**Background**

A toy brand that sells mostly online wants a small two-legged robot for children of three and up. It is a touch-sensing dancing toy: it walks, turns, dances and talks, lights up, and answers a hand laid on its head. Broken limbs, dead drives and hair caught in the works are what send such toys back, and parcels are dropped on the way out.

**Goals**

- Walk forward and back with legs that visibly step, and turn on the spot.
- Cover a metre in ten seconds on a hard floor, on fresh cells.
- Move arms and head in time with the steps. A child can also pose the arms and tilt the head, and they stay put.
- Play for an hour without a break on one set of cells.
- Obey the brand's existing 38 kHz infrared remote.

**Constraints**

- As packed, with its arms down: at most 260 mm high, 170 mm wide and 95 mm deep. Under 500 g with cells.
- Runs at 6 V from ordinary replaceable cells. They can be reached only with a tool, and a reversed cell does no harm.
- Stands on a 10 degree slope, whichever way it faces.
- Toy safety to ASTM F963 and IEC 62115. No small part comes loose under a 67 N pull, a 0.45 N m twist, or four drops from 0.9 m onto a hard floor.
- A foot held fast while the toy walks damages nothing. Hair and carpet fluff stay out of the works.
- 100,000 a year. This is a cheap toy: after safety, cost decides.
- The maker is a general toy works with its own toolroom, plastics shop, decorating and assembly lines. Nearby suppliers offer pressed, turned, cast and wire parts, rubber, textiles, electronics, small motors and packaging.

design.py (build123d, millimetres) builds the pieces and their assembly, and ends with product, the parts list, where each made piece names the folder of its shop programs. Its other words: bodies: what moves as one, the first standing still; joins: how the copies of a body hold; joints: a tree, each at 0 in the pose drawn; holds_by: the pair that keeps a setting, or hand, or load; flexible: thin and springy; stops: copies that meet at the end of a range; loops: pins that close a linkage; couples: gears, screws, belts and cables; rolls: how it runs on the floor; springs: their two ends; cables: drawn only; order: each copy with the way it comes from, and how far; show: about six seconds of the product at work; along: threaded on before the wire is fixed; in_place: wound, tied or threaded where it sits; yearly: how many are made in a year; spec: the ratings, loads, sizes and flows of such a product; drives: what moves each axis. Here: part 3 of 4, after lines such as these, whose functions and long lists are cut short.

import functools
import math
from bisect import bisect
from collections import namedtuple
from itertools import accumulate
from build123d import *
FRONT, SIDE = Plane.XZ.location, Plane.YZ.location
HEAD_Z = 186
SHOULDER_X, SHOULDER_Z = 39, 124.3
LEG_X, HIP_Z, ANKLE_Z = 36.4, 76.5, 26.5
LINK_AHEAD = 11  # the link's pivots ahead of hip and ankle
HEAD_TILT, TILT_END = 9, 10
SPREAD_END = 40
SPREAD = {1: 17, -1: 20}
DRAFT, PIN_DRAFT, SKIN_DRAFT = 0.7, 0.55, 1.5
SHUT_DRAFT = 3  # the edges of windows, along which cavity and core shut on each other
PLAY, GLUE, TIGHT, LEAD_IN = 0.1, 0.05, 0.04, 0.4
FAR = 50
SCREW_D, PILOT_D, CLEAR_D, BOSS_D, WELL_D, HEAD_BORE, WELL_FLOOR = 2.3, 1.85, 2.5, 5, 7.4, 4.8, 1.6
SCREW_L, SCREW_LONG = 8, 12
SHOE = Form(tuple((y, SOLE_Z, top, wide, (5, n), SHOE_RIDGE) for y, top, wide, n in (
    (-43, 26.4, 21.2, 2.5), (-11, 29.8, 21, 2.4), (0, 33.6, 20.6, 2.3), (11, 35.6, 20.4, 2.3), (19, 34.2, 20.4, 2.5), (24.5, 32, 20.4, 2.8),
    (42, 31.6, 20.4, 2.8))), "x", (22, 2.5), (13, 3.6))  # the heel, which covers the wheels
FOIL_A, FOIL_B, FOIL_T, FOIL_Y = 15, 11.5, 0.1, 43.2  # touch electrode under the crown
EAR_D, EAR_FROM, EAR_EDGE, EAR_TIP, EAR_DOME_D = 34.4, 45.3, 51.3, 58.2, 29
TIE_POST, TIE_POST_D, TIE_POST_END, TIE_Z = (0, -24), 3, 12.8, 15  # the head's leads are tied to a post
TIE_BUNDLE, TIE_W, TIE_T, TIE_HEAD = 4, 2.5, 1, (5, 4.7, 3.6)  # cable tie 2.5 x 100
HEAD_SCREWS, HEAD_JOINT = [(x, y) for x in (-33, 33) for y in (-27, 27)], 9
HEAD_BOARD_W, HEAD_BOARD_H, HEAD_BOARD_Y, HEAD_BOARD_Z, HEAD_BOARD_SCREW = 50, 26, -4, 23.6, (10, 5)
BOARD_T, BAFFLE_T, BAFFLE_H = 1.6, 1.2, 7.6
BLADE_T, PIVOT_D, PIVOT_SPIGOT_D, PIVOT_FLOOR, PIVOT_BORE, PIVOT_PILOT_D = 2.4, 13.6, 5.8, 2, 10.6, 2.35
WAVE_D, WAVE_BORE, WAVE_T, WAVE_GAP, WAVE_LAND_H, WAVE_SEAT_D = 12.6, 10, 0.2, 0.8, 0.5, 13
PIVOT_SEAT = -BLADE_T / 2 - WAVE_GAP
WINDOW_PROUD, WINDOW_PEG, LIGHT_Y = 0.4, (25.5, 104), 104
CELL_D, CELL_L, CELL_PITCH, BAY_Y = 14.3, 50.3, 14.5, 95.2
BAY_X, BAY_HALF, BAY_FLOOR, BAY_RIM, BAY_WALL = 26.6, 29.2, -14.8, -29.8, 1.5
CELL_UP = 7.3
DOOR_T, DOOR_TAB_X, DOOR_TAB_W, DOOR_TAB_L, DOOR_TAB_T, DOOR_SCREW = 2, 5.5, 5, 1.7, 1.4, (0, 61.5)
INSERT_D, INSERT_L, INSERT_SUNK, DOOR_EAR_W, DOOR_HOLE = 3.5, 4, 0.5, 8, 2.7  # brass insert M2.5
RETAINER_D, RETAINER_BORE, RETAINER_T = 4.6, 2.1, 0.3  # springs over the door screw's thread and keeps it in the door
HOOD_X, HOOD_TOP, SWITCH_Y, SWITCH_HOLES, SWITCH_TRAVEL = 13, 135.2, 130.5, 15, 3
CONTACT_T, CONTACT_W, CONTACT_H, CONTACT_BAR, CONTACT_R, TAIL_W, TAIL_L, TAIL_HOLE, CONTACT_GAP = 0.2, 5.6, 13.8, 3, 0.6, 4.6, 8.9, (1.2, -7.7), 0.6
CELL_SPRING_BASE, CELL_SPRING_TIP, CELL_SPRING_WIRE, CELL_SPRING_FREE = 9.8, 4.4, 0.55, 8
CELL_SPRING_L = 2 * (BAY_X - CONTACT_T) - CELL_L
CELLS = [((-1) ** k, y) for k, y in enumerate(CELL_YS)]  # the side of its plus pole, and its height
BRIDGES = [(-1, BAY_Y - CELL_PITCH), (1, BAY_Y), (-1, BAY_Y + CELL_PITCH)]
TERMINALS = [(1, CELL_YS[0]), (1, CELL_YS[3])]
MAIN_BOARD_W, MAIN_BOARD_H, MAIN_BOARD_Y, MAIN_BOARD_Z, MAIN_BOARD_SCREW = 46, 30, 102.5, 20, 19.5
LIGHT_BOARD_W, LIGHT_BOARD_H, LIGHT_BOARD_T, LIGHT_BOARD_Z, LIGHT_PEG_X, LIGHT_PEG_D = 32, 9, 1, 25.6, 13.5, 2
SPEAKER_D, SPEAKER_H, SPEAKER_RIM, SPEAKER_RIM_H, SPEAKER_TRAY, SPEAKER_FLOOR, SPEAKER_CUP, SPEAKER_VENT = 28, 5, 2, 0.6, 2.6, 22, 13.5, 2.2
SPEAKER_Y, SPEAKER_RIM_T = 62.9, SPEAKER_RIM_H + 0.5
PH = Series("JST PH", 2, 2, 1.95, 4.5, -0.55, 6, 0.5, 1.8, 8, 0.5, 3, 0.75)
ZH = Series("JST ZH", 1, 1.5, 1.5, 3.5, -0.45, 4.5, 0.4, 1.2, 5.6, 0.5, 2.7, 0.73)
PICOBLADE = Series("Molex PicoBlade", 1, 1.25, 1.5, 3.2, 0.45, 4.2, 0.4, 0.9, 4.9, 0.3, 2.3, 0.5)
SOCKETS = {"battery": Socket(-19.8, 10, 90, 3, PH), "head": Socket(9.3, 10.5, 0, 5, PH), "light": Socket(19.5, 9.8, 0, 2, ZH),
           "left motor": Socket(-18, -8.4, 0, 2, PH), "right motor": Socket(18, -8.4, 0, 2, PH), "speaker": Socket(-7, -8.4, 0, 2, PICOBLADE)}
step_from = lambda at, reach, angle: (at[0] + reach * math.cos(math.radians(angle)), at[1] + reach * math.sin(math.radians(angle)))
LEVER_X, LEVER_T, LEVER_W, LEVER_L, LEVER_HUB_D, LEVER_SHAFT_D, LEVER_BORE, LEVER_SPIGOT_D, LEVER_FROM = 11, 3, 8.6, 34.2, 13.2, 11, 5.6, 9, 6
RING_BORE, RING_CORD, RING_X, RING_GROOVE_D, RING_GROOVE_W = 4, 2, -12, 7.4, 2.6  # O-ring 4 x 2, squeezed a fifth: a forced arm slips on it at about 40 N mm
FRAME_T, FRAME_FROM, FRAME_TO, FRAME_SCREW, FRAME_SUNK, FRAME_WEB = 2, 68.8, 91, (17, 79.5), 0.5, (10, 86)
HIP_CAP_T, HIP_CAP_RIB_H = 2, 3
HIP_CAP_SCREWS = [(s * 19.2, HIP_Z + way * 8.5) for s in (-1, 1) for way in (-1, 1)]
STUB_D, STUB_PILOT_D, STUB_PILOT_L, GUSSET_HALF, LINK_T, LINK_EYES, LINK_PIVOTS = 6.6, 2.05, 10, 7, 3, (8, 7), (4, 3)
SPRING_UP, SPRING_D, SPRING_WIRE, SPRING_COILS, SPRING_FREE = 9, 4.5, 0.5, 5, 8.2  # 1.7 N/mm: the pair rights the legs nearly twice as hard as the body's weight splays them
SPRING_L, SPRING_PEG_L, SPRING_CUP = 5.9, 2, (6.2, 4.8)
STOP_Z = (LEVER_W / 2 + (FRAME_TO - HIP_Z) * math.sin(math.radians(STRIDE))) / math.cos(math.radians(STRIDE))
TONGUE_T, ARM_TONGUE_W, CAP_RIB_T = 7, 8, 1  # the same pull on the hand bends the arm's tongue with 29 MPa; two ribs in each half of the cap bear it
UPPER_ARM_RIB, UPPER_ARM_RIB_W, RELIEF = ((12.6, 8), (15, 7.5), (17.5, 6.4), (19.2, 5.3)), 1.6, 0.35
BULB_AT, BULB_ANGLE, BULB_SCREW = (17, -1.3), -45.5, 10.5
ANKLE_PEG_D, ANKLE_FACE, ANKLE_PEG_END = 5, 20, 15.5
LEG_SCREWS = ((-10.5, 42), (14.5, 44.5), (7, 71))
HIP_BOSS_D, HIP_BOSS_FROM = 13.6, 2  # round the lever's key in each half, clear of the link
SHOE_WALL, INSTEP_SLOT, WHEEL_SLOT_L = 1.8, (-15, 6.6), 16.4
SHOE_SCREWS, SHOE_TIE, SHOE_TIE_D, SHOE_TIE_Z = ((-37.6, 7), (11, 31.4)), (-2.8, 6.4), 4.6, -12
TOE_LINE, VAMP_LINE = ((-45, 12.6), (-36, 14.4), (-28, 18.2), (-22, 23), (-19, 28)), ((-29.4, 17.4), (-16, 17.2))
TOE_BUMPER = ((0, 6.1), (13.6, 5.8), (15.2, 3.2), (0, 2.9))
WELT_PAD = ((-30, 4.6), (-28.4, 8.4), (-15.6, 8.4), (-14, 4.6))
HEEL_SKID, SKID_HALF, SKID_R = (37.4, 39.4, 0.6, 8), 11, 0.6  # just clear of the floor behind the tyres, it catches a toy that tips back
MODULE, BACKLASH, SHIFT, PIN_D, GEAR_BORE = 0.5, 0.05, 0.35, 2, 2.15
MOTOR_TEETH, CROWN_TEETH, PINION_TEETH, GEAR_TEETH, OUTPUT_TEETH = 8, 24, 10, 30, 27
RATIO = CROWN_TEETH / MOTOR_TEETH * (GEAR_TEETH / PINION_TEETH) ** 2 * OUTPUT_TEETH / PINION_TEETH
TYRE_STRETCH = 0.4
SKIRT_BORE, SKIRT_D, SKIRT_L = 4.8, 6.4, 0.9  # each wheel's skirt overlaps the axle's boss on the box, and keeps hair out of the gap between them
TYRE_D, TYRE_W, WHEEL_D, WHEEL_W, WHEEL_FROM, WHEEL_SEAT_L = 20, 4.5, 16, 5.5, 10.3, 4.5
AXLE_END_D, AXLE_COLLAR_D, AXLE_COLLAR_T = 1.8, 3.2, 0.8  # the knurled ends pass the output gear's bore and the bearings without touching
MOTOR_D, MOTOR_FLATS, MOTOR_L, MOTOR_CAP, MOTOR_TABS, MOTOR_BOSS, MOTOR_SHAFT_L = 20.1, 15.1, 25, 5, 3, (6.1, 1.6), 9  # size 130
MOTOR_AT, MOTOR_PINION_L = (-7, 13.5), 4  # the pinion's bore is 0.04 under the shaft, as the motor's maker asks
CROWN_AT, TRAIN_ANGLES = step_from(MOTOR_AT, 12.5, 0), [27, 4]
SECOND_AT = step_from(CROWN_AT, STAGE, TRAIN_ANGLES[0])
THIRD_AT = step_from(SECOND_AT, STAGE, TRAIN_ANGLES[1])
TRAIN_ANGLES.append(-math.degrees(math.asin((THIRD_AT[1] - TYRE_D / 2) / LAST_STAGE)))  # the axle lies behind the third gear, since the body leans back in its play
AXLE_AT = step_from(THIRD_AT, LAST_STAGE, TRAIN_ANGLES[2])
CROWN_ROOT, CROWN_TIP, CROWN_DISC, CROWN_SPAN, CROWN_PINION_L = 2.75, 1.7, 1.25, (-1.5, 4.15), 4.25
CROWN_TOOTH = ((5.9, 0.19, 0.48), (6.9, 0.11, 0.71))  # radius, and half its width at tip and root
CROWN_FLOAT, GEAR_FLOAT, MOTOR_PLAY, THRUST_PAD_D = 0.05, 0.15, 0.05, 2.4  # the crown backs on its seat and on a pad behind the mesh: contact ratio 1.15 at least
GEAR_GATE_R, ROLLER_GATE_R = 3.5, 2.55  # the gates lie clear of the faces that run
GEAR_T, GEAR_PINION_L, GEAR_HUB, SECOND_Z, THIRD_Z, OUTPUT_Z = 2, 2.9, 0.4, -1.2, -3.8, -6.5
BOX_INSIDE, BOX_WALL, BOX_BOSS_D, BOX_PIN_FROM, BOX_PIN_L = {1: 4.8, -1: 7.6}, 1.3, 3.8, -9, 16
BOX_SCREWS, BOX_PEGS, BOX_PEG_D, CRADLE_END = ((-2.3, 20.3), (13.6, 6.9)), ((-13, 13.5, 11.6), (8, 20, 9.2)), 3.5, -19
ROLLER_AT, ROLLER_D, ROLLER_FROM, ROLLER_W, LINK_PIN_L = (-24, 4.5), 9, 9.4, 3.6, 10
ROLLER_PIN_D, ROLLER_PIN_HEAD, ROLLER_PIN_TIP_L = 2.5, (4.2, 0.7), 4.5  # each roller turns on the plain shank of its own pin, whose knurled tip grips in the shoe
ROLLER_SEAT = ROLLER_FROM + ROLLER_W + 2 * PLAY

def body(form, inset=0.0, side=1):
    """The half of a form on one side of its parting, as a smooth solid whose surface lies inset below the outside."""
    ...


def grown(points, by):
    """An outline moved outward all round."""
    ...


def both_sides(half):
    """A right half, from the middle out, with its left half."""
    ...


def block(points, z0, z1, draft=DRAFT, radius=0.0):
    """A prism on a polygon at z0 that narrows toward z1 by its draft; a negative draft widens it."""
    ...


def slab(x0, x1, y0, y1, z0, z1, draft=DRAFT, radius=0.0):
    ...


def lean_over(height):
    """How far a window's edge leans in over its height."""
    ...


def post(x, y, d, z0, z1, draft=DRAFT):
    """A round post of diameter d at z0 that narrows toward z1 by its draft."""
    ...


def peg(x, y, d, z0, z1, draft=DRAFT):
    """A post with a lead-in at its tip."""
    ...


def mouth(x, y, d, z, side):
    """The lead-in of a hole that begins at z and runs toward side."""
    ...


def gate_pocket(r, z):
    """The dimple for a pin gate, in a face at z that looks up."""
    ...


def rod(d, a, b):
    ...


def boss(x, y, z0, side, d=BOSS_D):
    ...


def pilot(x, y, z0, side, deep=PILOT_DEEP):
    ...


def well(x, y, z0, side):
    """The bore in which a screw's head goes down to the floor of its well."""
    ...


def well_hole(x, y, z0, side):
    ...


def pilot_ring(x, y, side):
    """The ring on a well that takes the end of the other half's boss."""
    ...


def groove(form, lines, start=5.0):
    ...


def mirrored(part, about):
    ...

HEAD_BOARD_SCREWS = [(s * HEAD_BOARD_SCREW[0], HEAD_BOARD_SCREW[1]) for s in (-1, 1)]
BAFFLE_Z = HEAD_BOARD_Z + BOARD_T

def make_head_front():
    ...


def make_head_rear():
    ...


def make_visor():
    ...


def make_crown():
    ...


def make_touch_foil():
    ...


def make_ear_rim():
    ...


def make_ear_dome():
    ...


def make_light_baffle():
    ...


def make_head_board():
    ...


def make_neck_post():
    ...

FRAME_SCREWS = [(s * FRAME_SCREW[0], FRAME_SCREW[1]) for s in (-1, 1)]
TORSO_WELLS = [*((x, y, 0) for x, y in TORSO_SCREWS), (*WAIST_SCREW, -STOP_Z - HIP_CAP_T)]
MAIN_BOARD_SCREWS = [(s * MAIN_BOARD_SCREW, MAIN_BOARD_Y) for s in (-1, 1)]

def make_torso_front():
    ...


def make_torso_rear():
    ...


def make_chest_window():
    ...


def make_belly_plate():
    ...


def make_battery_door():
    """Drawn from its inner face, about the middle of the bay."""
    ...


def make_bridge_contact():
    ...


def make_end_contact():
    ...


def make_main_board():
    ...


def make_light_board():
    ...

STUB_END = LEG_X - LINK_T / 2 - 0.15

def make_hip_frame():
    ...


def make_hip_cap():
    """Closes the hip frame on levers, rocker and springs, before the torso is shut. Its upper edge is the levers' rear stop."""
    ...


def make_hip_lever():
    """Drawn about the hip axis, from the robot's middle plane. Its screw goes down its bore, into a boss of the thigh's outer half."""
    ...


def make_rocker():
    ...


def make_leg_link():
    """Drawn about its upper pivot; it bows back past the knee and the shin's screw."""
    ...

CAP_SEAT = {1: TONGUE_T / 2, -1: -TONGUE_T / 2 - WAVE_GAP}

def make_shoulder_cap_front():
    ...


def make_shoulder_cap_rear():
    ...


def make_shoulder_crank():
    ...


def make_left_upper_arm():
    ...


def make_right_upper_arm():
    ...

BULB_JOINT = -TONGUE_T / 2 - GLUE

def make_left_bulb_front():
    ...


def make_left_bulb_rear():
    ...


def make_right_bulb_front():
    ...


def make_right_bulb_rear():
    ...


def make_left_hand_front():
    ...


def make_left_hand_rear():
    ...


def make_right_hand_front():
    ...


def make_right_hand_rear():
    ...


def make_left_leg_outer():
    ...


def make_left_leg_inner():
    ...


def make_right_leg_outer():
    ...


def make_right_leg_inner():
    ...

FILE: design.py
def shoe_openings():
    """Slots in the sole for wheels and rollers, and in the instep for link and leads."""
    wheel_to = WHEEL_FROM + WHEEL_W + 0.5
    slots = ((AXLE_AT[0], WHEEL_SLOT_L, wheel_to), (ROLLER_AT[0], ROLLER_D + 0.6, ROLLER_SEAT))
    return [post(*AXLE_AT, TYRE_D + 1, wheel_to, 0, -SHUT_DRAFT), *(slab(x - long / 2, x + long / 2, -1, ROLLER_D, deep, 0, -SHUT_DRAFT) for x, long, deep in slots),
            slab(*INSTEP_SLOT, ANKLE_Z - 4, 40, 0, LINK_T / 2 + 2 * PLAY, 0)]


def shoe_wells():
    return [*((x, y, 0) for x, y in SHOE_SCREWS), (*SHOE_TIE, -SHOE_TIE_Z)]


def ankle_hole():
    return post(0, ANKLE_Z, ANKLE_PEG_D + 2 * PLAY, ANKLE_FACE, 0)

@functools.cache
def shoe_half(inner):
    tie = lambda to: post(*SHOE_TIE, SHOE_TIE_D, SHOE_TIE_Z, to, -DRAFT)
    pin_d, seat_d = LINK_PIVOTS[1], BOX_PEG_D + 1.3 * PLAY
    inside = [boss(-LINK_AHEAD, ANKLE_Z, 0, 1, pin_d + 3.4), boss(*ROLLER_AT, ROLLER_SEAT - 0.2, 1, BOSS_D - 0.2), boss(0, ANKLE_Z, ANKLE_PEG_END - 3, 1, ANKLE_PEG_D + 3),
              *(boss(x, y, z, 1, BOX_PEG_D + 2.8) for x, y, z in BOX_PEGS)]
    inside += [boss(x, y, z, 1, WELL_D) for x, y, z in shoe_wells()] if inner else [
        *(boss(x, y, 0, 1) for x, y in SHOE_SCREWS), tie(FAR), slab(SHOE_TIE[0] - 0.6, SHOE_TIE[0] + 0.6, 0, SHOE_TIE[1], 0, 25, -DRAFT)]
    with BuildPart() as shoe:
        add(body(SHOE))
        add(post(0, ANKLE_Z, ANKLE_PEG_D + 3.4, ANKLE_FACE - 2 * PLAY, 9, -DRAFT))
        add([block(both_sides(TOE_BUMPER), 32, FAR, 0).moved(Rot(0, -90, 0)) & body(SHOE, -RELIEF), block(WELT_PAD, 10, 30, 0) & body(SHOE, -RELIEF)])
        add(slab(*HEEL_SKID, 0, SKID_HALF, DRAFT, SKID_R))
        add(groove(SHOE, (TOE_LINE, VAMP_LINE), -1), mode=Mode.SUBTRACT)
        add(body(SHOE, SHOE_WALL).cut(*inside), mode=Mode.SUBTRACT)
        add(shoe_openings(), mode=Mode.SUBTRACT)
        add([ankle_hole(), post(*ROLLER_AT, PIN_D + TIGHT, ROLLER_SEAT, ROLLER_SEAT + ROLLER_PIN_TIP_L + 0.5, PIN_DRAFT), post(-LINK_AHEAD, ANKLE_Z, pin_d + (GLUE if inner else -TIGHT / 2), 0, LINK_PIN_L / 2 + PLAY, 0),
             *(post(x, y, seat_d, z - 1, 17) for x, y, z in BOX_PEGS)], mode=Mode.SUBTRACT)
        add([mouth(0, ANKLE_Z, ANKLE_PEG_D + 2 * PLAY, ANKLE_FACE - 2 * PLAY, -1), mouth(-LINK_AHEAD, ANKLE_Z, pin_d, LINK_T / 2 + 2 * PLAY, 1), *(mouth(x, y, seat_d, z, 1) for x, y, z in BOX_PEGS)], mode=Mode.SUBTRACT)
        if inner:
            add([pilot_ring(x, y, 1) & body(SHOE, SHOE_WALL + 0.2, -1) for x, y in SHOE_SCREWS])
            add([cut(x, y, z, 1) for x, y, z in shoe_wells() for cut in (well, well_hole)], mode=Mode.SUBTRACT)
        else:
            add(tie(1))
            add([*(pilot(x, y, 0, 1, 8.5) for x, y in SHOE_SCREWS), pilot(*SHOE_TIE, SHOE_TIE_Z, 1, 14)], mode=Mode.SUBTRACT)
    return shoe.part


def make_left_shoe_outer():
    return shoe_half(False)


def make_left_shoe_inner():
    return mirrored(shoe_half(True), Plane.XY)


def make_right_shoe_outer():
    return mirrored(shoe_half(False), Plane.XY)


def make_right_shoe_inner():
    return shoe_half(True)


# Foot drive

GEAR_ATS = (CROWN_AT, SECOND_AT, THIRD_AT)
GEAR_SPANS = (CROWN_SPAN, *((z - GEAR_PINION_L, z + GEAR_T + GEAR_HUB) for z in (SECOND_Z, THIRD_Z)))


def motor_room(x0, x1, by, side):
    """The motor's can, grown all round, with draft on its flats."""
    y = MOTOR_AT[1]
    return rod(MOTOR_D + 2 * by, (x0 - 1, y, 0), (x1 + 1, y, 0)) & slab(x0, x1, y - MOTOR_FLATS / 2 - by, y + MOTOR_FLATS / 2 + by, 0, side * 13)


def gear_room(by, z):
    """The room round the gears, grown all round."""
    tips = (CROWN_TOOTH[1][0], *(MODULE * (teeth / 2 + 1 - SHIFT) for teeth in (GEAR_TEETH, GEAR_TEETH, OUTPUT_TEETH)))
    rooms = [post(*at, 2 * (r + 0.35 + by), 0, z) for at, r in zip((*GEAR_ATS, AXLE_AT), tips)]
    corners = [(MOTOR_AT[0] + BOX_WALL, MOTOR_AT[1] - 3.2), (5, MOTOR_AT[1] - 3.2), (10, 7), (11.5, 5.4), (AXLE_AT[0] - 5, 5.4), (24, 14), (14, 22), (MOTOR_AT[0] + BOX_WALL, 22)]
    return rooms[0].fuse(*rooms[1:], block(grown(corners, by), 0, z))


def toward_gears(x, side):
    """All that lies on the gears' side of a face at x that leans."""
    return slab(x, FAR, -FAR, FAR, 0, side * 13, SHUT_DRAFT)


def gearbox_openings(side):
    face, y = MOTOR_AT
    can = motor_room(face - MOTOR_L - 1, face + 0.12, MOTOR_PLAY, side) & toward_gears(face - MOTOR_L - PLAY - lean_over(MOTOR_D / 2), side)
    return [can, rod(MOTOR_BOSS[0] + TIGHT / 2, (face - 1, y, 0), (face + BOX_WALL + 1, y, 0)), rod(MOTOR_D - 5, (face - MOTOR_L - 4, y, 0), (face - 5, y, 0))]


def gearbox_half(side):
    (face, y), inside = MOTOR_AT, side * BOX_INSIDE[side]
    outside, back = inside + side * BOX_WALL, face - MOTOR_L - 0.2 - BOX_WALL
    pin_end = side * PLAY + BOX_PIN_FROM + (BOX_PIN_L if side > 0 else 0)
    seats = [span[side > 0] + side * (CROWN_FLOAT if span == CROWN_SPAN and side > 0 else GEAR_FLOAT) for span in GEAR_SPANS]
    with BuildPart() as box:
        add(gear_room(BOX_WALL, outside))
        add([motor_room(back, face + BOX_WALL, BOX_WALL + 0.1, side) & toward_gears(CRADLE_END, side), motor_room(back, face, BOX_WALL + 0.1, side) & slab(back - 1, face, y - 3, y + 3, 0, side * 13)])
        add([post(*at, BOX_BOSS_D + 0.4, inside, side * (WHEEL_FROM - 0.3) if at == AXLE_AT else pin_end + side * 0.9) for at in (*GEAR_ATS, AXLE_AT)])
        for x, h, z in BOX_PEGS:
            add([post(x, h, BOX_PEG_D + 1.4, side * (z - 0.1), side * (z - 1.3) if x < face else inside, -DRAFT), peg(x, h, BOX_PEG_D, side * (z - 0.1), side * (z + 3))])
        add(gear_room(0, inside).cut(*(boss(x, h, 0, side, BOSS_D - 0.4) for x, h in BOX_SCREWS)), mode=Mode.SUBTRACT)
        add(gearbox_openings(side), mode=Mode.SUBTRACT)
        add([post(*at, BOX_BOSS_D, z, inside + side * 0.3, -DRAFT) for at, z in zip(GEAR_ATS, seats)])
        if side > 0:
            add(post(CROWN_AT[0] - CROWN_TOOTH[0][0], y, THRUST_PAD_D, CROWN_ROOT + CROWN_DISC + 1.5 * CROWN_FLOAT, inside + 0.3, -DRAFT))
        add([post(*at, PIN_D + (GLUE if side > 0 else -TIGHT / 2), pin_end, -side * 3, -PIN_DRAFT * (side > 0)) for at in GEAR_ATS] + [post(*AXLE_AT, PIN_D + 2 * PLAY, 0, side * 12, 0)], mode=Mode.SUBTRACT)
        add([mouth(*at, PIN_D, z, side) for at, z in (*zip(GEAR_ATS, seats), (AXLE_AT, inside))], mode=Mode.SUBTRACT)
        add([post(x, h, CLEAR_D, outside + 1, -1, -DRAFT) if side > 0 else pilot(x, h, 0, -1) for x, h in BOX_SCREWS], mode=Mode.SUBTRACT)
    return box.part


def make_gearbox_base():
    return gearbox_half(-1)


def make_gearbox_cover():
    return gearbox_half(1)


def teeth_face(teeth, shift):
    """Involute teeth of 20 degrees, the first on +X; a pinion's tips are cut back to leave a land."""
    pitch, angle = MODULE * teeth / 2, math.radians(20)
    base, root, tip = pitch * math.cos(angle), pitch - MODULE * (1.25 - shift), pitch + MODULE * (shift + (0.85 if shift > 0 else 1))
    involute = lambda a: math.tan(a) - a
    half = lambda r: (MODULE * (math.pi / 2 + 2 * shift * math.tan(angle)) - BACKLASH) / (2 * pitch) + involute(angle) - involute(math.acos(min(base / r, 1)))
    at = lambda r, k, way: Vector(r * math.cos(2 * math.pi * k / teeth + way * half(r)), r * math.sin(2 * math.pi * k / teeth + way * half(r)))
    edges = []
    for k in range(teeth):
        for way in (-1, 1):
            edges += [Edge.make_line(at(root, k, way), at(base, k, way)), Edge.make_three_point_arc(*(at(r, k, way) for r in (base, (base + tip) / 2, tip)))]
        edges += [Edge.make_line(at(tip, k, -1), at(tip, k, 1)), Edge.make_line(at(root, k, 1), at(root, k + 1, -1))]
    return Face(Wire(edges))


def make_motor_pinion():
    with BuildPart() as pinion:
        with BuildSketch():
            add(teeth_face(MOTOR_TEETH, SHIFT - 0.05))
            Circle((PIN_D - TIGHT) / 2, mode=Mode.SUBTRACT)
        extrude(amount=MOTOR_PINION_L)
    return pinion.part


def make_crown_gear():
    flank = lambda r, tip, root: Wire.make_polygon([(r, -tip, CROWN_TIP), (r, tip, CROWN_TIP), (r, root, CROWN_ROOT), (r, -root, CROWN_ROOT)])
    with BuildPart() as crown:
        with BuildSketch(Plane.XY.offset(CROWN_ROOT)):
            Circle(CROWN_TOOTH[1][0] + 0.1)
        extrude(amount=CROWN_DISC)
        with PolarLocations(0, CROWN_TEETH, 180 / CROWN_TEETH):
            add(Solid.make_loft([flank(*section) for section in CROWN_TOOTH], ruled=True))
        with BuildSketch(Plane.XY.offset(CROWN_ROOT)):
            add(teeth_face(PINION_TEETH, SHIFT))
        extrude(amount=-CROWN_PINION_L)
        add(post(0, 0, BOX_BOSS_D + 0.2, CROWN_ROOT, CROWN_SPAN[1], 0))
        Cylinder(GEAR_BORE / 2, 20, mode=Mode.SUBTRACT)
    return crown.part


def make_compound_gear():
    with BuildPart() as gear:
        with BuildSketch():
            add(teeth_face(GEAR_TEETH, -SHIFT))
        extrude(amount=GEAR_T)
        with BuildSketch():
            add(teeth_face(PINION_TEETH, SHIFT))
        extrude(amount=-GEAR_PINION_L)
        add(post(0, 0, BOX_BOSS_D + 0.2, 0, GEAR_T + GEAR_HUB, 0))
        add(gate_pocket(GEAR_GATE_R, GEAR_T), mode=Mode.SUBTRACT)
        Cylinder(GEAR_BORE / 2, 20, mode=Mode.SUBTRACT)
    return gear.part


def make_output_gear():
    with BuildPart() as gear:
        with BuildSketch():
            add(teeth_face(OUTPUT_TEETH, -SHIFT))
        extrude(amount=GEAR_T + 0.2)
        Cylinder((PIN_D - TIGHT) / 2, 20, mode=Mode.SUBTRACT)
    return gear.part


def axle_profile():
    """Radius and height, from one end to the other. The output gear stops on the collar, and the wheels on the ends."""
    r, end_r, end = PIN_D / 2, AXLE_END_D / 2, WHEEL_FROM + WHEEL_SEAT_L
    tip = [(r, WHEEL_FROM - 0.2), (end_r, WHEEL_FROM), (end_r, end - 0.3), (end_r - 0.3, end), (0, end)]
    collar = [(r, OUTPUT_Z - AXLE_COLLAR_T), (AXLE_COLLAR_D / 2, OUTPUT_Z - AXLE_COLLAR_T), (AXLE_COLLAR_D / 2, OUTPUT_Z), (r, OUTPUT_Z)]
    return [*((radius, -z) for radius, z in tip[::-1]), *collar, *tip]


def roller_pin_profile():
    """Drawn from the shoulder on which it stops in the shoe."""
    r, tip_r, (head_d, head_t), shank = ROLLER_PIN_D / 2, PIN_D / 2, ROLLER_PIN_HEAD, ROLLER_W + 4 * PLAY
    return [(0, -shank - head_t), (head_d / 2, -shank - head_t), (head_d / 2, -shank), (r, -shank), (r, 0), (tip_r, 0), (tip_r, ROLLER_PIN_TIP_L - 0.3), (tip_r - 0.3, ROLLER_PIN_TIP_L), (0, ROLLER_PIN_TIP_L)]


def headed(profile):
    with BuildPart() as pin:
        with BuildSketch(Plane.XZ):
            Polygon(*profile, align=None)
        revolve(axis=Axis.Z)
    return pin.part


def make_axle():
    # the knurls under gear and wheels are drawn plain
    return headed(axle_profile())


def make_roller_pin():
    # the knurl on its tip is drawn plain
    return headed(roller_pin_profile())


def make_wheel():
    r, hub, web, lip_t, bore = WHEEL_D / 2, BOSS_D / 2 - 0.2, 1.4, WHEEL_W - TYRE_W, (AXLE_END_D - TIGHT) / 2
    with BuildPart() as wheel:
        with BuildSketch(Plane.XZ):
            Polygon((bore, 0.3), (bore + 0.3, 0), (SKIRT_BORE / 2, 0), (SKIRT_BORE / 2 + 0.01, -SKIRT_L), (SKIRT_D / 2 - 0.01, -SKIRT_L), (SKIRT_D / 2, 0), (r + 0.8, 0), (r + 0.8, lip_t), (r, lip_t), (r - 0.04, WHEEL_W - 0.3), (r - 0.3, WHEEL_W), (r - 1.2, WHEEL_W), (r - 1.3, web),
                    (hub + 0.06, web), (hub, WHEEL_W), (0, WHEEL_W), (0, WHEEL_SEAT_L), (bore, WHEEL_SEAT_L), align=None)
        revolve(axis=Axis.Z)
    return wheel.part


def make_tyre():
    with BuildPart() as tyre:
        with BuildSketch(Plane.XZ):
            with Locations(((WHEEL_D - TYRE_STRETCH) / 2, 0)):
                Rectangle((TYRE_D - WHEEL_D + TYRE_STRETCH) / 2, TYRE_W, align=(Align.MIN, Align.MIN))
        revolve(axis=Axis.Z)
        fillet([edge for edge in tyre.edges().filter_by(GeomType.CIRCLE) if edge.radius > TYRE_D / 2 - 0.5], 0.8)
    return tyre.part


def make_roller():
    with BuildPart() as roller:
        Cylinder(ROLLER_D / 2, ROLLER_W)
        fillet(roller.edges().filter_by(GeomType.CIRCLE), 0.8)
        Cylinder(ROLLER_PIN_D / 2 + PLAY, ROLLER_W, mode=Mode.SUBTRACT)
        add(gate_pocket(ROLLER_GATE_R, ROLLER_W / 2), mode=Mode.SUBTRACT)
    return roller.part


def make_centring_spring():
    # drawn as the tube that its coils fill
    with BuildPart() as spring:
        with BuildSketch():
            Circle(SPRING_D / 2)
            Circle(SPRING_D / 2 - SPRING_WIRE, mode=Mode.SUBTRACT)
        extrude(amount=SPRING_L)
    return spring.part


# Bought parts

def pan_screw(d, length, head_d, head_h, point, shoulder=None):
    """Cross-recessed pan head on z = 0, shank toward -z."""
    step = [(d / 2, -shoulder[1]), (shoulder[0] / 2, -shoulder[1]), (shoulder[0] / 2, 0)] if shoulder else [(d / 2, 0)]
    with BuildPart() as screw:
        with BuildSketch(Plane.XZ):
            Polygon((0, -length), (d * 0.1 if point > 1 else d / 2 - point, -length), (d / 2, point - length), *step, (head_d / 2, 0), (head_d / 2, head_h * 0.55), (head_d / 3, head_h), (0, head_h), align=None)
        revolve(axis=Axis.Z)
        with BuildSketch(Plane.XY.offset(head_h)):
            Rectangle(d, d / 4)
            Rectangle(d / 4, d)
        extrude(amount=-head_h * 0.6, mode=Mode.SUBTRACT)
    return screw.part


def tapping_screw(length):
    return pan_screw(SCREW_D, length, 4.4, 1.9, 1.84)


LINK_SCREW = (2.6, 12, 6.8, 1.6, 2, (LINK_PIVOTS[0], LINK_T + 0.3))
CAPTIVE_SCREW = (2.5, 7, 5, 2.1, 0.3, (1.9, DOOR_T + INSERT_SUNK))  # M2.5, waisted under its head
PIVOT_SCREW, PIVOT_WASHER, SWITCH_SCREW = (2.9, 9.5, 5.5, 2.4, 2.32), (3.2, 9, 0.8), (2, 4, 4, 1.6, 0.24)


def make_pivot_washer():
    hole, d, thickness = PIVOT_WASHER
    with BuildPart() as washer:
        Cylinder(d / 2, thickness, align=(Align.CENTER, Align.CENTER, Align.MIN))
        fillet(washer.edges().filter_by(GeomType.CIRCLE).sort_by(Axis.Z)[-1], 0.2 * thickness)
        Hole(hole / 2)
    return washer.part


def make_wave_washer():
    wave, turns = (WAVE_GAP - WAVE_T) / 2, [math.radians(a) for a in range(0, 360, 10)]
    rims = [Edge.make_spline([(d / 2 * math.cos(a), d / 2 * math.sin(a), wave + wave * math.cos(3 * a)) for a in turns], periodic=True) for d in (WAVE_BORE, WAVE_D)]
    with BuildPart() as washer:
        extrude(Face.make_surface_from_curves(*rims), amount=WAVE_T, dir=(0, 0, 1))
    return washer.part


def make_door_insert():
    with BuildPart() as insert:
        Cylinder(INSERT_D / 2, INSERT_L, align=(Align.CENTER, Align.CENTER, Align.MAX))
        Hole(CAPTIVE_SCREW[0] / 2)
    return insert.part


def make_screw_retainer():
    with BuildPart() as washer:
        Cylinder(RETAINER_D / 2, RETAINER_T, align=(Align.CENTER, Align.CENTER, Align.MIN))
        Hole(RETAINER_BORE / 2)
    return washer.part


def make_clutch_ring():
    with BuildPart() as ring:
        Torus((RING_BORE + RING_CORD) / 2, RING_CORD / 2)
    return ring.part


def make_cable_tie():
    """Closed about Y, with its tail cut flush."""
    r, (length, width, high) = TIE_BUNDLE / 2, TIE_HEAD
    with BuildPart() as tie:
        with Locations((-r - TIE_T / 2, 0, -r - high / 2)):
            Box(length, width, high)
            fillet(tie.edges().filter_by(Axis.Z), length / 5)
            Box(2 * TIE_T, TIE_W + 0.6, high, mode=Mode.SUBTRACT)
            Box(TIE_T, TIE_W, high)
        with BuildSketch(Plane.XZ):
            for radius, mode in ((r + TIE_T, Mode.ADD), (r, Mode.SUBTRACT)):
                Circle(radius, mode=mode)
                Rectangle(radius, radius, align=(Align.MAX, Align.MAX), mode=mode)
        extrude(amount=TIE_W / 2, both=True)
    return tie.part


def connector_box(pins, series, inset, z0, z1):
    half_x, half_y = (pins - 1) * series.pitch / 2 + series.end - inset, series.width / 2 - inset
    return slab(-half_x, half_x, series.off - half_y, series.off + half_y, z0, z1, 0)


def connector_key(pins, series, by):
    half = (pins - 1) * series.pitch / 2 - 0.3 + by
    return slab(-half, half, 0, series.off + series.width / 2 + by, series.floor, series.high + by, 0)


def socket(pins, series):
    """Stands on z = 0, with the slot for the plug's key at +y."""
    with BuildPart() as header:
        add(connector_box(pins, series, 0, 0, series.high))
        add([connector_box(pins, series, series.wall, series.floor, series.high), connector_key(pins, series, PLAY)], mode=Mode.SUBTRACT)
        with Locations((0, 0, -series.tail)), GridLocations(series.pitch, 0, pins, 1):
            Box(series.pin, series.pin, series.tail + series.high - 1, align=(Align.CENTER, Align.CENTER, Align.MIN))
    return header.part


def plug(pins, series):
    """Its contacts grip the socket's pins."""
    with BuildPart() as housing:
        add([connector_box(pins, series, series.wall + GLUE, series.floor, series.high + PLAY), connector_box(pins, series, series.wall / 2, series.high + PLAY, series.top), connector_key(pins, series, 0)])
        with GridLocations(series.pitch, 0, pins, 1):
            Box(series.pin - TIGHT, series.pin - TIGHT, 2 * series.high, mode=Mode.SUBTRACT)
        with Locations((0, 0, series.top)), GridLocations(series.pitch, 0, pins, 1):
            Box(0.7 * series.pitch, 0.9 * series.pitch, 3, mode=Mode.SUBTRACT)
    return housing.part


def dowel(d, length):
    with BuildPart() as pin:
        Cylinder(d / 2, length, align=(Align.CENTER, Align.CENTER, Align.MIN))
        chamfer(pin.edges().filter_by(GeomType.CIRCLE), 0.2)
    return pin.part


def make_motor():
    with BuildPart() as motor:
        for less, top, length in ((0, 0, MOTOR_L - MOTOR_CAP), (1, MOTOR_CAP - MOTOR_L, MOTOR_CAP)):  # steel can, plastic end cap
            with BuildSketch(Plane.XY.offset(top)):
                Circle((MOTOR_D - less) / 2)
                Rectangle(MOTOR_D + 1, MOTOR_FLATS - less, mode=Mode.INTERSECT)
            extrude(amount=-length)
        fillet(motor.faces().sort_by(Axis.Z)[-1].edges(), 0.9)
        add([post(0, 0, MOTOR_BOSS[0], 0, MOTOR_BOSS[1], 0), post(0, 0, MOTOR_BOSS[0], -MOTOR_L, -MOTOR_L - MOTOR_TABS / 2, 0)])
        Cylinder(PIN_D / 2 + 0.02, 2 * MOTOR_BOSS[1] + 2, mode=Mode.SUBTRACT)
        with Locations((-MOTOR_D / 3, 0, -MOTOR_L), (MOTOR_D / 3, 0, -MOTOR_L)):
            Box(0.4, 2, MOTOR_TABS, align=(Align.CENTER, Align.CENTER, Align.MAX))  # terminals
    return motor.part


def make_motor_shaft():
    with BuildPart() as shaft:
        add(post(0, 0, PIN_D, -MOTOR_BOSS[1] - 0.9, MOTOR_SHAFT_L, 0))
        chamfer(shaft.edges().group_by(Axis.Z)[-1], 0.2)
    return shaft.part


def make_cell():
    with BuildPart() as cell:
        with BuildSketch(Plane.XZ):
            r = CELL_D / 2
            Polygon((0, 0), (r - 0.4, 0), (r, 0.5), (r, CELL_L - 1.7), (r - 0.4, CELL_L - 1.2), (2.55, CELL_L - 1.2), (2.55, CELL_L), (0, CELL_L), align=None)
        revolve(axis=Axis.Z)
    return cell.part


def make_cell_spring():
    # drawn as the cone that its coils fill
    base, tip, wire = CELL_SPRING_BASE / 2, CELL_SPRING_TIP / 2, CELL_SPRING_WIRE
    with BuildPart() as spring:
        with BuildSketch(Plane.XZ):
            Polygon((base - wire, 0), (base, 0), (base, wire / 2), (tip, CELL_SPRING_L), (tip - wire, CELL_SPRING_L), (tip - wire, CELL_SPRING_L - wire / 2), align=None)
        revolve(axis=Axis.Z)
    return spring.part


def make_speaker_basket():
    a, b, g = SPEAKER_D / 2 - SPEAKER_RIM - 0.8, SPEAKER_FLOOR / 2, -SPEAKER_RIM_H
    with BuildPart() as basket:
        with BuildSketch(Plane.XZ):  # 0.5 mm sheet, pressed to a tray with a flat rim
            with BuildLine():
                Polyline((0, -SPEAKER_TRAY), (b, -SPEAKER_TRAY), (a, g), (SPEAKER_D / 2, g), (SPEAKER_D / 2, g - 0.5), (a + 0.5, g - 0.5), (b + 0.4, -SPEAKER_TRAY - 0.5), (0, -SPEAKER_TRAY - 0.5), close=True)
            make_face()
        revolve(axis=Axis.Z)
        with PolarLocations((SPEAKER_CUP + SPEAKER_FLOOR) / 4, 6):
            Cylinder(SPEAKER_VENT / 2, 100, mode=Mode.SUBTRACT)
        with Locations((0, 0, -SPEAKER_H)):
            Cylinder(SPEAKER_CUP / 2, SPEAKER_H - SPEAKER_TRAY, align=(Align.CENTER, Align.CENTER, Align.MIN))  # the magnet in its cup
        fillet(basket.edges().group_by(Axis.Z)[0], 0.5)
    return basket.part


def make_speaker_cone():
    a, g, c = SPEAKER_D / 2 - SPEAKER_RIM, -SPEAKER_RIM_H, SPEAKER_CUP * 0.36
    roll, low = 0.07 * SPEAKER_D, -SPEAKER_TRAY + 0.6
    with BuildPart() as cone:
        with BuildSketch(Plane.XZ):  # rim, roll, cone and dome: one curve drawn twice, 0.25 mm apart
            with BuildLine():
                for up in (0, 0.25):
                    Line((a - 0.02, g + up), (a - 0.8, g + up))
                    ThreePointArc((a - 0.8, g + up), (a - 0.8 - roll / 2, g + up + 0.1 * roll), (a - 0.8 - roll, g + up))
                    Line((a - 0.8 - roll, g + up), (c, low + up))
                    ThreePointArc((c, low + up), (c / 2, low + up + 0.19 * c), (0, low + up + 0.25 * c))
                Line((a - 0.02, g), (a - 0.02, g + 0.25))
                Line((0, low + 0.25 * c), (0, low + 0.25 * c + 0.25))
            make_face()
        revolve(axis=Axis.Z)
    return cone.part


def make_speaker_gasket():
    with BuildPart() as gasket:
        Cylinder(SPEAKER_D / 2, SPEAKER_RIM_H, align=(Align.CENTER, Align.CENTER, Align.MAX))
        Cylinder(SPEAKER_D / 2 - SPEAKER_RIM, SPEAKER_RIM_H, align=(Align.CENTER, Align.CENTER, Align.MAX), mode=Mode.SUBTRACT)
    return gasket.part


def make_speaker_terminals():
    wide = (SPEAKER_FLOOR - SPEAKER_CUP) / 2 - 0.6
    with BuildPart() as terminals:
        with Locations((0, -(SPEAKER_FLOOR + SPEAKER_CUP) / 4, -SPEAKER_TRAY - 0.5)):
            Box(SPEAKER_CUP * 0.38, wide, 0.6, align=(Align.CENTER, Align.CENTER, Align.MAX))
        with Locations((-SPEAKER_CUP * 0.1, -(SPEAKER_FLOOR + SPEAKER_CUP) / 4, -SPEAKER_TRAY - 1.1), (SPEAKER_CUP * 0.1, -(SPEAKER_FLOOR + SPEAKER_CUP) / 4, -SPEAKER_TRAY - 1.1)):
            Cylinder(min(wide, SPEAKER_CUP * 0.2) * 0.4, 0.2, align=(Align.CENTER, Align.CENTER, Align.MAX))  # solder
    return terminals.part


SWITCH_PLATE, SWITCH_BODY, SWITCH_EAR_T, SWITCH_PINS = (19.5, 5.4, 0.5), (10.6, 5.4, 5), 1.8, (-3, 0, 3)


def make_switch():
    """Face on z = 0, with two tapped ears."""
    with BuildPart() as switch:
        for size in (SWITCH_PLATE, SWITCH_BODY):
            Box(*size, align=(Align.CENTER, Align.CENTER, Align.MAX))
        with GridLocations(SWITCH_HOLES, 0, 2, 1):
            Cylinder(1.6, SWITCH_EAR_T, align=(Align.CENTER, Align.CENTER, Align.MAX))
            Cylinder(SWITCH_SCREW[0] / 2, 8, mode=Mode.SUBTRACT)
        Box(SWITCH_TRAVEL + 3.1, 3, 3, mode=Mode.SUBTRACT)
        with Locations(*[(x, 0, -SWITCH_BODY[2]) for x in SWITCH_PINS]):
            Box(0.4, 1.6, 3, align=(Align.CENTER, Align.CENTER, Align.MAX))
    return switch.part


def make_switch_lever():
    with BuildPart() as lever:
        with Locations((-SWITCH_TRAVEL / 2, 0, -1.45)):
            Box(3, 2.8, 5, align=(Align.CENTER, Align.CENTER, Align.MIN))
    return lever.part


# Places. The robot's left is +x, and comes first.

SIDES = {1: "left", -1: "right"}
HEAD_AT = Pos(0, 0, HEAD_Z) * Rot(0, HEAD_TILT, 0) * FRONT
PIVOT_AT = Pos(0, 0, HEAD_Z) * FRONT * Pos(0, 0, PIVOT_SEAT) * Rot(180, 0, 0)
EAR_AT = {s: HEAD_AT * Pos(s * EAR_FROM, 0, 0) * Rot(0, s * 90, 0) for s in SIDES}
SHOULDER_AT = {s: Pos(s * SHOULDER_X, 0, SHOULDER_Z) for s in SIDES}
ARM_AT = {s: SHOULDER_AT[s] * FRONT * Rot(0, 0, s * (SPREAD[s] - SPREAD_END / 2)) for s in SIDES}
ELBOW_AT = {s: ARM_AT[s] * Location((s * BULB_AT[0], BULB_AT[1]), s * BULB_ANGLE) for s in SIDES}
LEG_AT = {s: Pos(s * LEG_X, 0, 0) * SIDE for s in SIDES}
MOTOR_PLACE = Pos(*MOTOR_AT) * Rot(0, 90, 0)
SWITCH_AT = FRONT * Pos(0, SWITCH_Y, BAY_RIM - PLAY) * Rot(0, 180, 0)
MAIN_BOARD_AT = FRONT * Pos(0, MAIN_BOARD_Y, MAIN_BOARD_Z) * Rot(0, 180, 0)
SOCKET_AT = {name: MAIN_BOARD_AT * Location((x, y, BOARD_T), turn) for name, (x, y, turn, *_) in SOCKETS.items()}
TWO_WAY = [f"{side} motor" for side in SIDES.values()]
CONNECTORS = {(2, PH): "Two-way", (3, PH): "Three-way", (5, PH): "Five-way", (2, ZH): "ZH", (2, PICOBLADE): "PicoBlade"}
LIGHT_BOARD_AT = FRONT * Pos(0, LIGHT_Y, LIGHT_BOARD_Z)
HEAD_BOARD_AT = HEAD_AT * Pos(0, HEAD_BOARD_Y, HEAD_BOARD_Z)
SPEAKER_AT = Pos(0, 0, SPEAKER_Y) * Rot(0, 180, 0)
turned = lambda s: Rot(0, 0, 90 - 90 * s)
facing = lambda x, y, z, side: Pos(x, y, z) * Rot(90 - 90 * side, 0, 0)
in_well = lambda x, y, z, side: facing(x, y, z + side * WELL_FLOOR, side)
contact_at = lambda s, y: FRONT * Plane((s * BAY_X, y, BAY_FLOOR), x_dir=(0, s, 0), z_dir=(-s, 0, 0)).location
minus_at = lambda s, y: contact_at(-s, y) * Pos(0, CELL_UP, CONTACT_T)

GEAR_TURNS = [0]  # each wheel has a gap at its pinion's tooth
for angle, teeth in zip(TRAIN_ANGLES, (GEAR_TEETH, GEAR_TEETH, OUTPUT_TEETH)):
    GEAR_TURNS.append(angle + 180 + (180 - (GEAR_TURNS[-1] - angle) * PINION_TEETH) / teeth)
GEAR_PLACES = [Location((*at, z), turn) for at, z, turn in zip((*GEAR_ATS, AXLE_AT), (0, SECOND_Z, THIRD_Z, OUTPUT_Z), GEAR_TURNS)]

if __name__ == "__main__":
    screw, long_screw, clutch_ring = tapping_screw(SCREW_L), tapping_screw(SCREW_LONG), make_clutch_ring()
    link_screw, switch_screw, gear_pin, link_pin = pan_screw(*LINK_SCREW), pan_screw(*SWITCH_SCREW), dowel(PIN_D, BOX_PIN_L), dowel(LINK_PIVOTS[1], LINK_PIN_L)
    ear_rim, ear_dome, cap_front, cap_rear, crank = make_ear_rim(), make_ear_dome(), make_shoulder_cap_front(), make_shoulder_cap_rear(), make_shoulder_crank()
    bridge_contact, end_contact, cell, lever, link, spring = make_bridge_contact(), make_end_contact(), make_cell(), make_hip_lever(), make_leg_link(), make_centring_spring()
    box_base, box_cover, motor, motor_shaft, pinion = make_gearbox_base(), make_gearbox_cover(), make_motor(), make_motor_shaft(), make_motor_pinion()
    crown_gear, compound_gear, output_gear, axle, wheel, tyre, roller = make_crown_gear(), make_compound_gear(), make_output_gear(), make_axle(), make_wheel(), make_tyre(), make_roller()
    wave_washer, two_way_socket, two_way_plug, roller_pin, cell_spring = make_wave_washer(), socket(2, PH), plug(2, PH), make_roller_pin(), make_cell_spring()
    assembly = Compound(children=[
        FRONT * make_torso_front(),  # Torso front-1
        FRONT * make_torso_rear(),  # Torso rear-1
        *[FRONT * in_well(x, y, z, -1) * screw for x, y, z in TORSO_WELLS],  # Torso screw
        FRONT * make_chest_window(),  # Chest window-1
        FRONT * make_belly_plate(),  # Belly plate-1
        LIGHT_BOARD_AT * make_light_board(),  # Light board-1
        MAIN_BOARD_AT * make_main_board(),  # Main board-1

        *[FRONT * facing(x, y, MAIN_BOARD_Z - BOARD_T, -1) * screw for x, y in MAIN_BOARD_SCREWS],  # Main board screw
        *[SOCKET_AT[name] * two_way_socket for name in TWO_WAY],  # Two-way socket
        *[SOCKET_AT[name] * two_way_plug for name in TWO_WAY],  # Two-way plug
        SOCKET_AT["battery"] * socket(3, PH),  # Three-way socket-1
        SOCKET_AT["battery"] * plug(3, PH),  # Three-way plug-1
        SOCKET_AT["head"] * socket(5, PH),  # Five-way socket-1
        SOCKET_AT["head"] * plug(5, PH),  # Five-way plug-1
        SOCKET_AT["light"] * socket(2, ZH),  # ZH socket-1
        SOCKET_AT["light"] * plug(2, ZH),  # ZH plug-1
        SOCKET_AT["speaker"] * socket(2, PICOBLADE),  # PicoBlade socket-1
        SOCKET_AT["speaker"] * plug(2, PICOBLADE),  # PicoBlade plug-1
        SPEAKER_AT * make_speaker_basket(),  # Speaker basket-1
        SPEAKER_AT * make_speaker_cone(),  # Speaker cone-1
        SPEAKER_AT * make_speaker_gasket(),  # Speaker gasket-1
        SPEAKER_AT * make_speaker_terminals(),  # Speaker terminals-1
        SWITCH_AT * make_switch(),  # Switch-1
        SWITCH_AT * make_switch_lever(),  # Switch lever-1
        *[FRONT * facing(s * SWITCH_HOLES / 2, SWITCH_Y, BAY_RIM - DOOR_T, -1) * switch_screw for s in SIDES],  # Switch screw
        *[contact_at(s, y) * bridge_contact for s, y in BRIDGES],  # Bridge contact
        *[contact_at(s, y) * end_contact for s, y in TERMINALS],  # End contact
        *[minus_at(s, y) * cell_spring for s, y in CELLS],  # Cell spring
        *[minus_at(s, y) * Pos(0, 0, CELL_SPRING_L) * cell for s, y in CELLS],  # Cell
        FRONT * Pos(0, BAY_Y, BAY_RIM) * make_battery_door(),  # Battery door-1
        FRONT * facing(*DOOR_SCREW, BAY_RIM + INSERT_SUNK, -1) * make_door_insert(),  # Door insert-1
        FRONT * facing(*DOOR_SCREW, BAY_RIM + INSERT_SUNK, -1) * make_screw_retainer(),  # Screw retainer-1
        FRONT * facing(*DOOR_SCREW, BAY_RIM - DOOR_T, -1) * pan_screw(*CAPTIVE_SCREW),  # Door screw-1
        FRONT * make_hip_frame(),  # Hip frame-1
        *[FRONT * facing(x, y, LINK_AHEAD - FRAME_T / 2, -1) * screw for x, y in FRAME_SCREWS],  # Frame screw
        FRONT * make_hip_cap(),  # Hip cap-1
        *[FRONT * facing(x, y, -STOP_Z - HIP_CAP_T, -1) * screw for x, y in HIP_CAP_SCREWS],  # Hip cap screw
        *[FRONT * facing(s * LEVER_X, HIP_Z + SPRING_UP, -LEVER_W / 2, -1) * spring for s in SIDES],  # Centring spring
        FRONT * make_rocker(),  # Rocker-1
        FRONT * make_neck_post(),  # Neck post-1
        PIVOT_AT * Pos(0, 0, -WAVE_GAP) * wave_washer,  # Pivot wave washer-1
        PIVOT_AT * Pos(0, 0, PIVOT_FLOOR) * make_pivot_washer(),  # Pivot washer-1
        PIVOT_AT * Pos(0, 0, PIVOT_FLOOR + PIVOT_WASHER[2]) * pan_screw(*PIVOT_SCREW),  # Pivot screw-1
        HEAD_AT * make_head_front(),  # Head front-1
        HEAD_AT * make_head_rear(),  # Head rear-1
        *[HEAD_AT * in_well(x, y, HEAD_JOINT, -1) * screw for x, y in HEAD_SCREWS],  # Head screw
        HEAD_AT * make_visor(),  # Visor-1
        HEAD_AT * make_crown(),  # Crown-1
        HEAD_AT * Pos(0, FOIL_Y, 0) * Rot(90, 0, 0) * make_touch_foil(),  # Touch foil-1
        *[EAR_AT[s] * ear_rim for s in SIDES],  # Ear rim
        *[EAR_AT[s] * turned(s) * ear_dome for s in SIDES],  # Ear dome
        HEAD_AT * Pos(0, 0, BAFFLE_Z) * make_light_baffle(),  # Light baffle-1
        HEAD_BOARD_AT * make_head_board(),  # Head board-1
        *[HEAD_AT * facing(x, y, HEAD_BOARD_Z, -1) * screw for x, y in HEAD_BOARD_SCREWS],  # Head board screw
        HEAD_AT * Pos(*step_from(TIE_POST, (TIE_BUNDLE - TIE_POST_D) / 2 - 0.03, 90), TIE_Z) * Rot(-90, 0, 0) * make_cable_tie(),  # Cable tie-1
        *[SHOULDER_AT[s] * FRONT * turned(s) * cap_front for s in SIDES],  # Shoulder cap front
        *[SHOULDER_AT[s] * FRONT * turned(s) * cap_rear for s in SIDES],  # Shoulder cap rear
        *[SHOULDER_AT[s] * FRONT * in_well(0, 0, CAP_SEAT[-1], -1) * screw for s in SIDES],  # Shoulder screw
        *[SHOULDER_AT[s] * FRONT * facing(0, 0, -TONGUE_T / 2, -1) * wave_washer for s in SIDES],  # Shoulder wave washer
        *[SHOULDER_AT[s] * turned(s) * FRONT * crank for s in SIDES],  # Shoulder crank
        *[SHOULDER_AT[s] * Pos(s * RING_X, 0, 0) * Rot(0, 90, 0) * clutch_ring for s in SIDES],  # Clutch ring
        ARM_AT[1] * make_left_upper_arm(),  # Left upper arm-1
        ARM_AT[-1] * make_right_upper_arm(),  # Right upper arm-1
        ELBOW_AT[1] * make_left_bulb_front(),  # Left bulb front-1
        ELBOW_AT[1] * make_left_bulb_rear(),  # Left bulb rear-1
        ELBOW_AT[-1] * make_right_bulb_front(),  # Right bulb front-1
        ELBOW_AT[-1] * make_right_bulb_rear(),  # Right bulb rear-1
        *[ELBOW_AT[s] * in_well(s * BULB_SCREW, 0, BULB_JOINT, -1) * screw for s in SIDES],  # Bulb screw
        ARM_AT[1] * make_left_hand_front(),  # Left hand front-1
        ARM_AT[1] * make_left_hand_rear(),  # Left hand rear-1
        ARM_AT[-1] * make_right_hand_front(),  # Right hand front-1
        ARM_AT[-1] * make_right_hand_rear(),  # Right hand rear-1
        *[Pos(0, 0, HIP_Z) * turned(s) * SIDE * lever for s in SIDES],  # Hip lever
        *[LEG_AT[s] * in_well(0, HIP_Z, s * HIP_BOSS_FROM, -s) * screw for s in SIDES],  # Hip screw
        LEG_AT[1] * make_left_leg_outer(),  # Left leg outer-1
        LEG_AT[1] * make_left_leg_inner(),  # Left leg inner-1
        LEG_AT[-1] * make_right_leg_outer(),  # Right leg outer-1
        LEG_AT[-1] * make_right_leg_inner(),  # Right leg inner-1
        *[LEG_AT[s] * in_well(x, y, 0, -s) * screw for s in SIDES for x, y in LEG_SCREWS],  # Leg screw
        *[LEG_AT[s] * Pos(-LINK_AHEAD, HIP_Z) * link for s in SIDES],  # Leg link
        *[SIDE * facing(-LINK_AHEAD, HIP_Z, s * (STUB_END + LINK_SCREW[5][1]), s) * link_screw for s in SIDES],  # Link screw
        *[LEG_AT[s] * Pos(-LINK_AHEAD, ANKLE_Z, -LINK_PIN_L / 2) * link_pin for s in SIDES],  # Link pin
        LEG_AT[1] * make_left_shoe_outer(),  # Left shoe outer-1
        LEG_AT[1] * make_left_shoe_inner(),  # Left shoe inner-1
        LEG_AT[-1] * make_right_shoe_outer(),  # Right shoe outer-1
        LEG_AT[-1] * make_right_shoe_inner(),  # Right shoe inner-1
        *[LEG_AT[s] * in_well(x, y, -s * z, -s) * screw for s in SIDES for x, y, z in shoe_wells()],  # Shoe screw
        *[LEG_AT[s] * box_base for s in SIDES],  # Gearbox base
        *[LEG_AT[s] * box_cover for s in SIDES],  # Gearbox cover
        *[LEG_AT[s] * Pos(x, y, BOX_INSIDE[1] + BOX_WALL) * long_screw for s in SIDES for x, y in BOX_SCREWS],  # Gearbox screw
        *[LEG_AT[s] * Pos(x, y, BOX_PIN_FROM) * gear_pin for s in SIDES for x, y in GEAR_ATS],  # Gear pin
        *[LEG_AT[s] * MOTOR_PLACE * motor for s in SIDES],  # Motor
        *[LEG_AT[s] * MOTOR_PLACE * motor_shaft for s in SIDES],  # Motor shaft
        *[LEG_AT[s] * MOTOR_PLACE * Pos(0, 0, MOTOR_SHAFT_L - MOTOR_PINION_L) * pinion for s in SIDES],  # Motor pinion
        *[LEG_AT[s] * GEAR_PLACES[0] * crown_gear for s in SIDES],  # Crown gear
        *[LEG_AT[s] * place * compound_gear for s in SIDES for place in GEAR_PLACES[1:3]],  # Compound gear
        *[LEG_AT[s] * GEAR_PLACES[3] * output_gear for s in SIDES],  # Output gear
        *[LEG_AT[s] * Pos(*AXLE_AT) * axle for s in SIDES],  # Axle
        *[LEG_AT[s] * facing(*AXLE_AT, side * WHEEL_FROM, side) * wheel for s in SIDES for side in SIDES],  # Wheel
        *[LEG_AT[s] * facing(*AXLE_AT, side * (WHEEL_FROM + WHEEL_W - TYRE_W), side) * tyre for s in SIDES for side in SIDES],  # Tyre
        *[LEG_AT[s] * Pos(*ROLLER_AT, side * (ROLLER_FROM + ROLLER_W / 2)) * roller for s in SIDES for side in SIDES],  # Roller
        *[LEG_AT[s] * facing(*ROLLER_AT, side * ROLLER_SEAT, side) * roller_pin for s in SIDES for side in SIDES],  # Roller pin
    ])


# Product

X, Y, Z = [1, 0, 0], [0, 1, 0], [0, 0, 1]
WHITE, BLUE, TEAL, SMOKED = "#f6f6f2 plastic", "#1583d6 paint", "#2fa9c9 paint", "#24100e plastic"
HAND_PIECES = ("upper arm", "bulb front", "bulb rear", "hand front", "hand rear")
MOTOR_RATED, MOTOR_STALL, MOTOR_IDLE_RPM, MOTOR_IDLE_A, MOTOR_STALL_A = 0.0007, 0.0036, 12500, 0.1, 1  # N m, at 6 V
LIMIT_A, EFFICIENCY = 0.45, 0.62  # the driver's current limit, which spares a blocked motor and its gears; four moulded stages
MOTOR_PEAK = MOTOR_STALL * (LIMIT_A - MOTOR_IDLE_A) / (MOTOR_STALL_A - MOTOR_IDLE_A)
MOTOR_RPM = MOTOR_IDLE_RPM * (1 - MOTOR_RATED / MOTOR_STALL)
at_axle = lambda torque: round(torque * RATIO * EFFICIENCY, 3)
copies = lambda name, count: [f"{name}-{k + 1}" for k in range(count)]
at = lambda place, *point: [round(c, 3) for c in (place * Pos(*point)).position]
made = lambda material, finish, *names, **more: {name: {"folder": name.lower().replace(" ", "_"), "material": material, "finish": finish, **more} for name in names}
handed = lambda *names: [f"{side.title()} {name}" for side in SIDES.values() for name in names]
hinge = lambda name, on, moves, point, axis, **more: {"name": name, "type": "hinge", "on": on, "moves": moves, "at": point, "axis": axis, **more}
put = lambda names, way=None, travel=20: {"put": [names] if isinstance(names, str) else names, **({"from": way, "travel": travel} if way else {})}
group = lambda name, *steps: {"group": name, "steps": list(steps)}
plug_of = lambda name: f"Two-way plug-{TWO_WAY.index(name) + 1}"
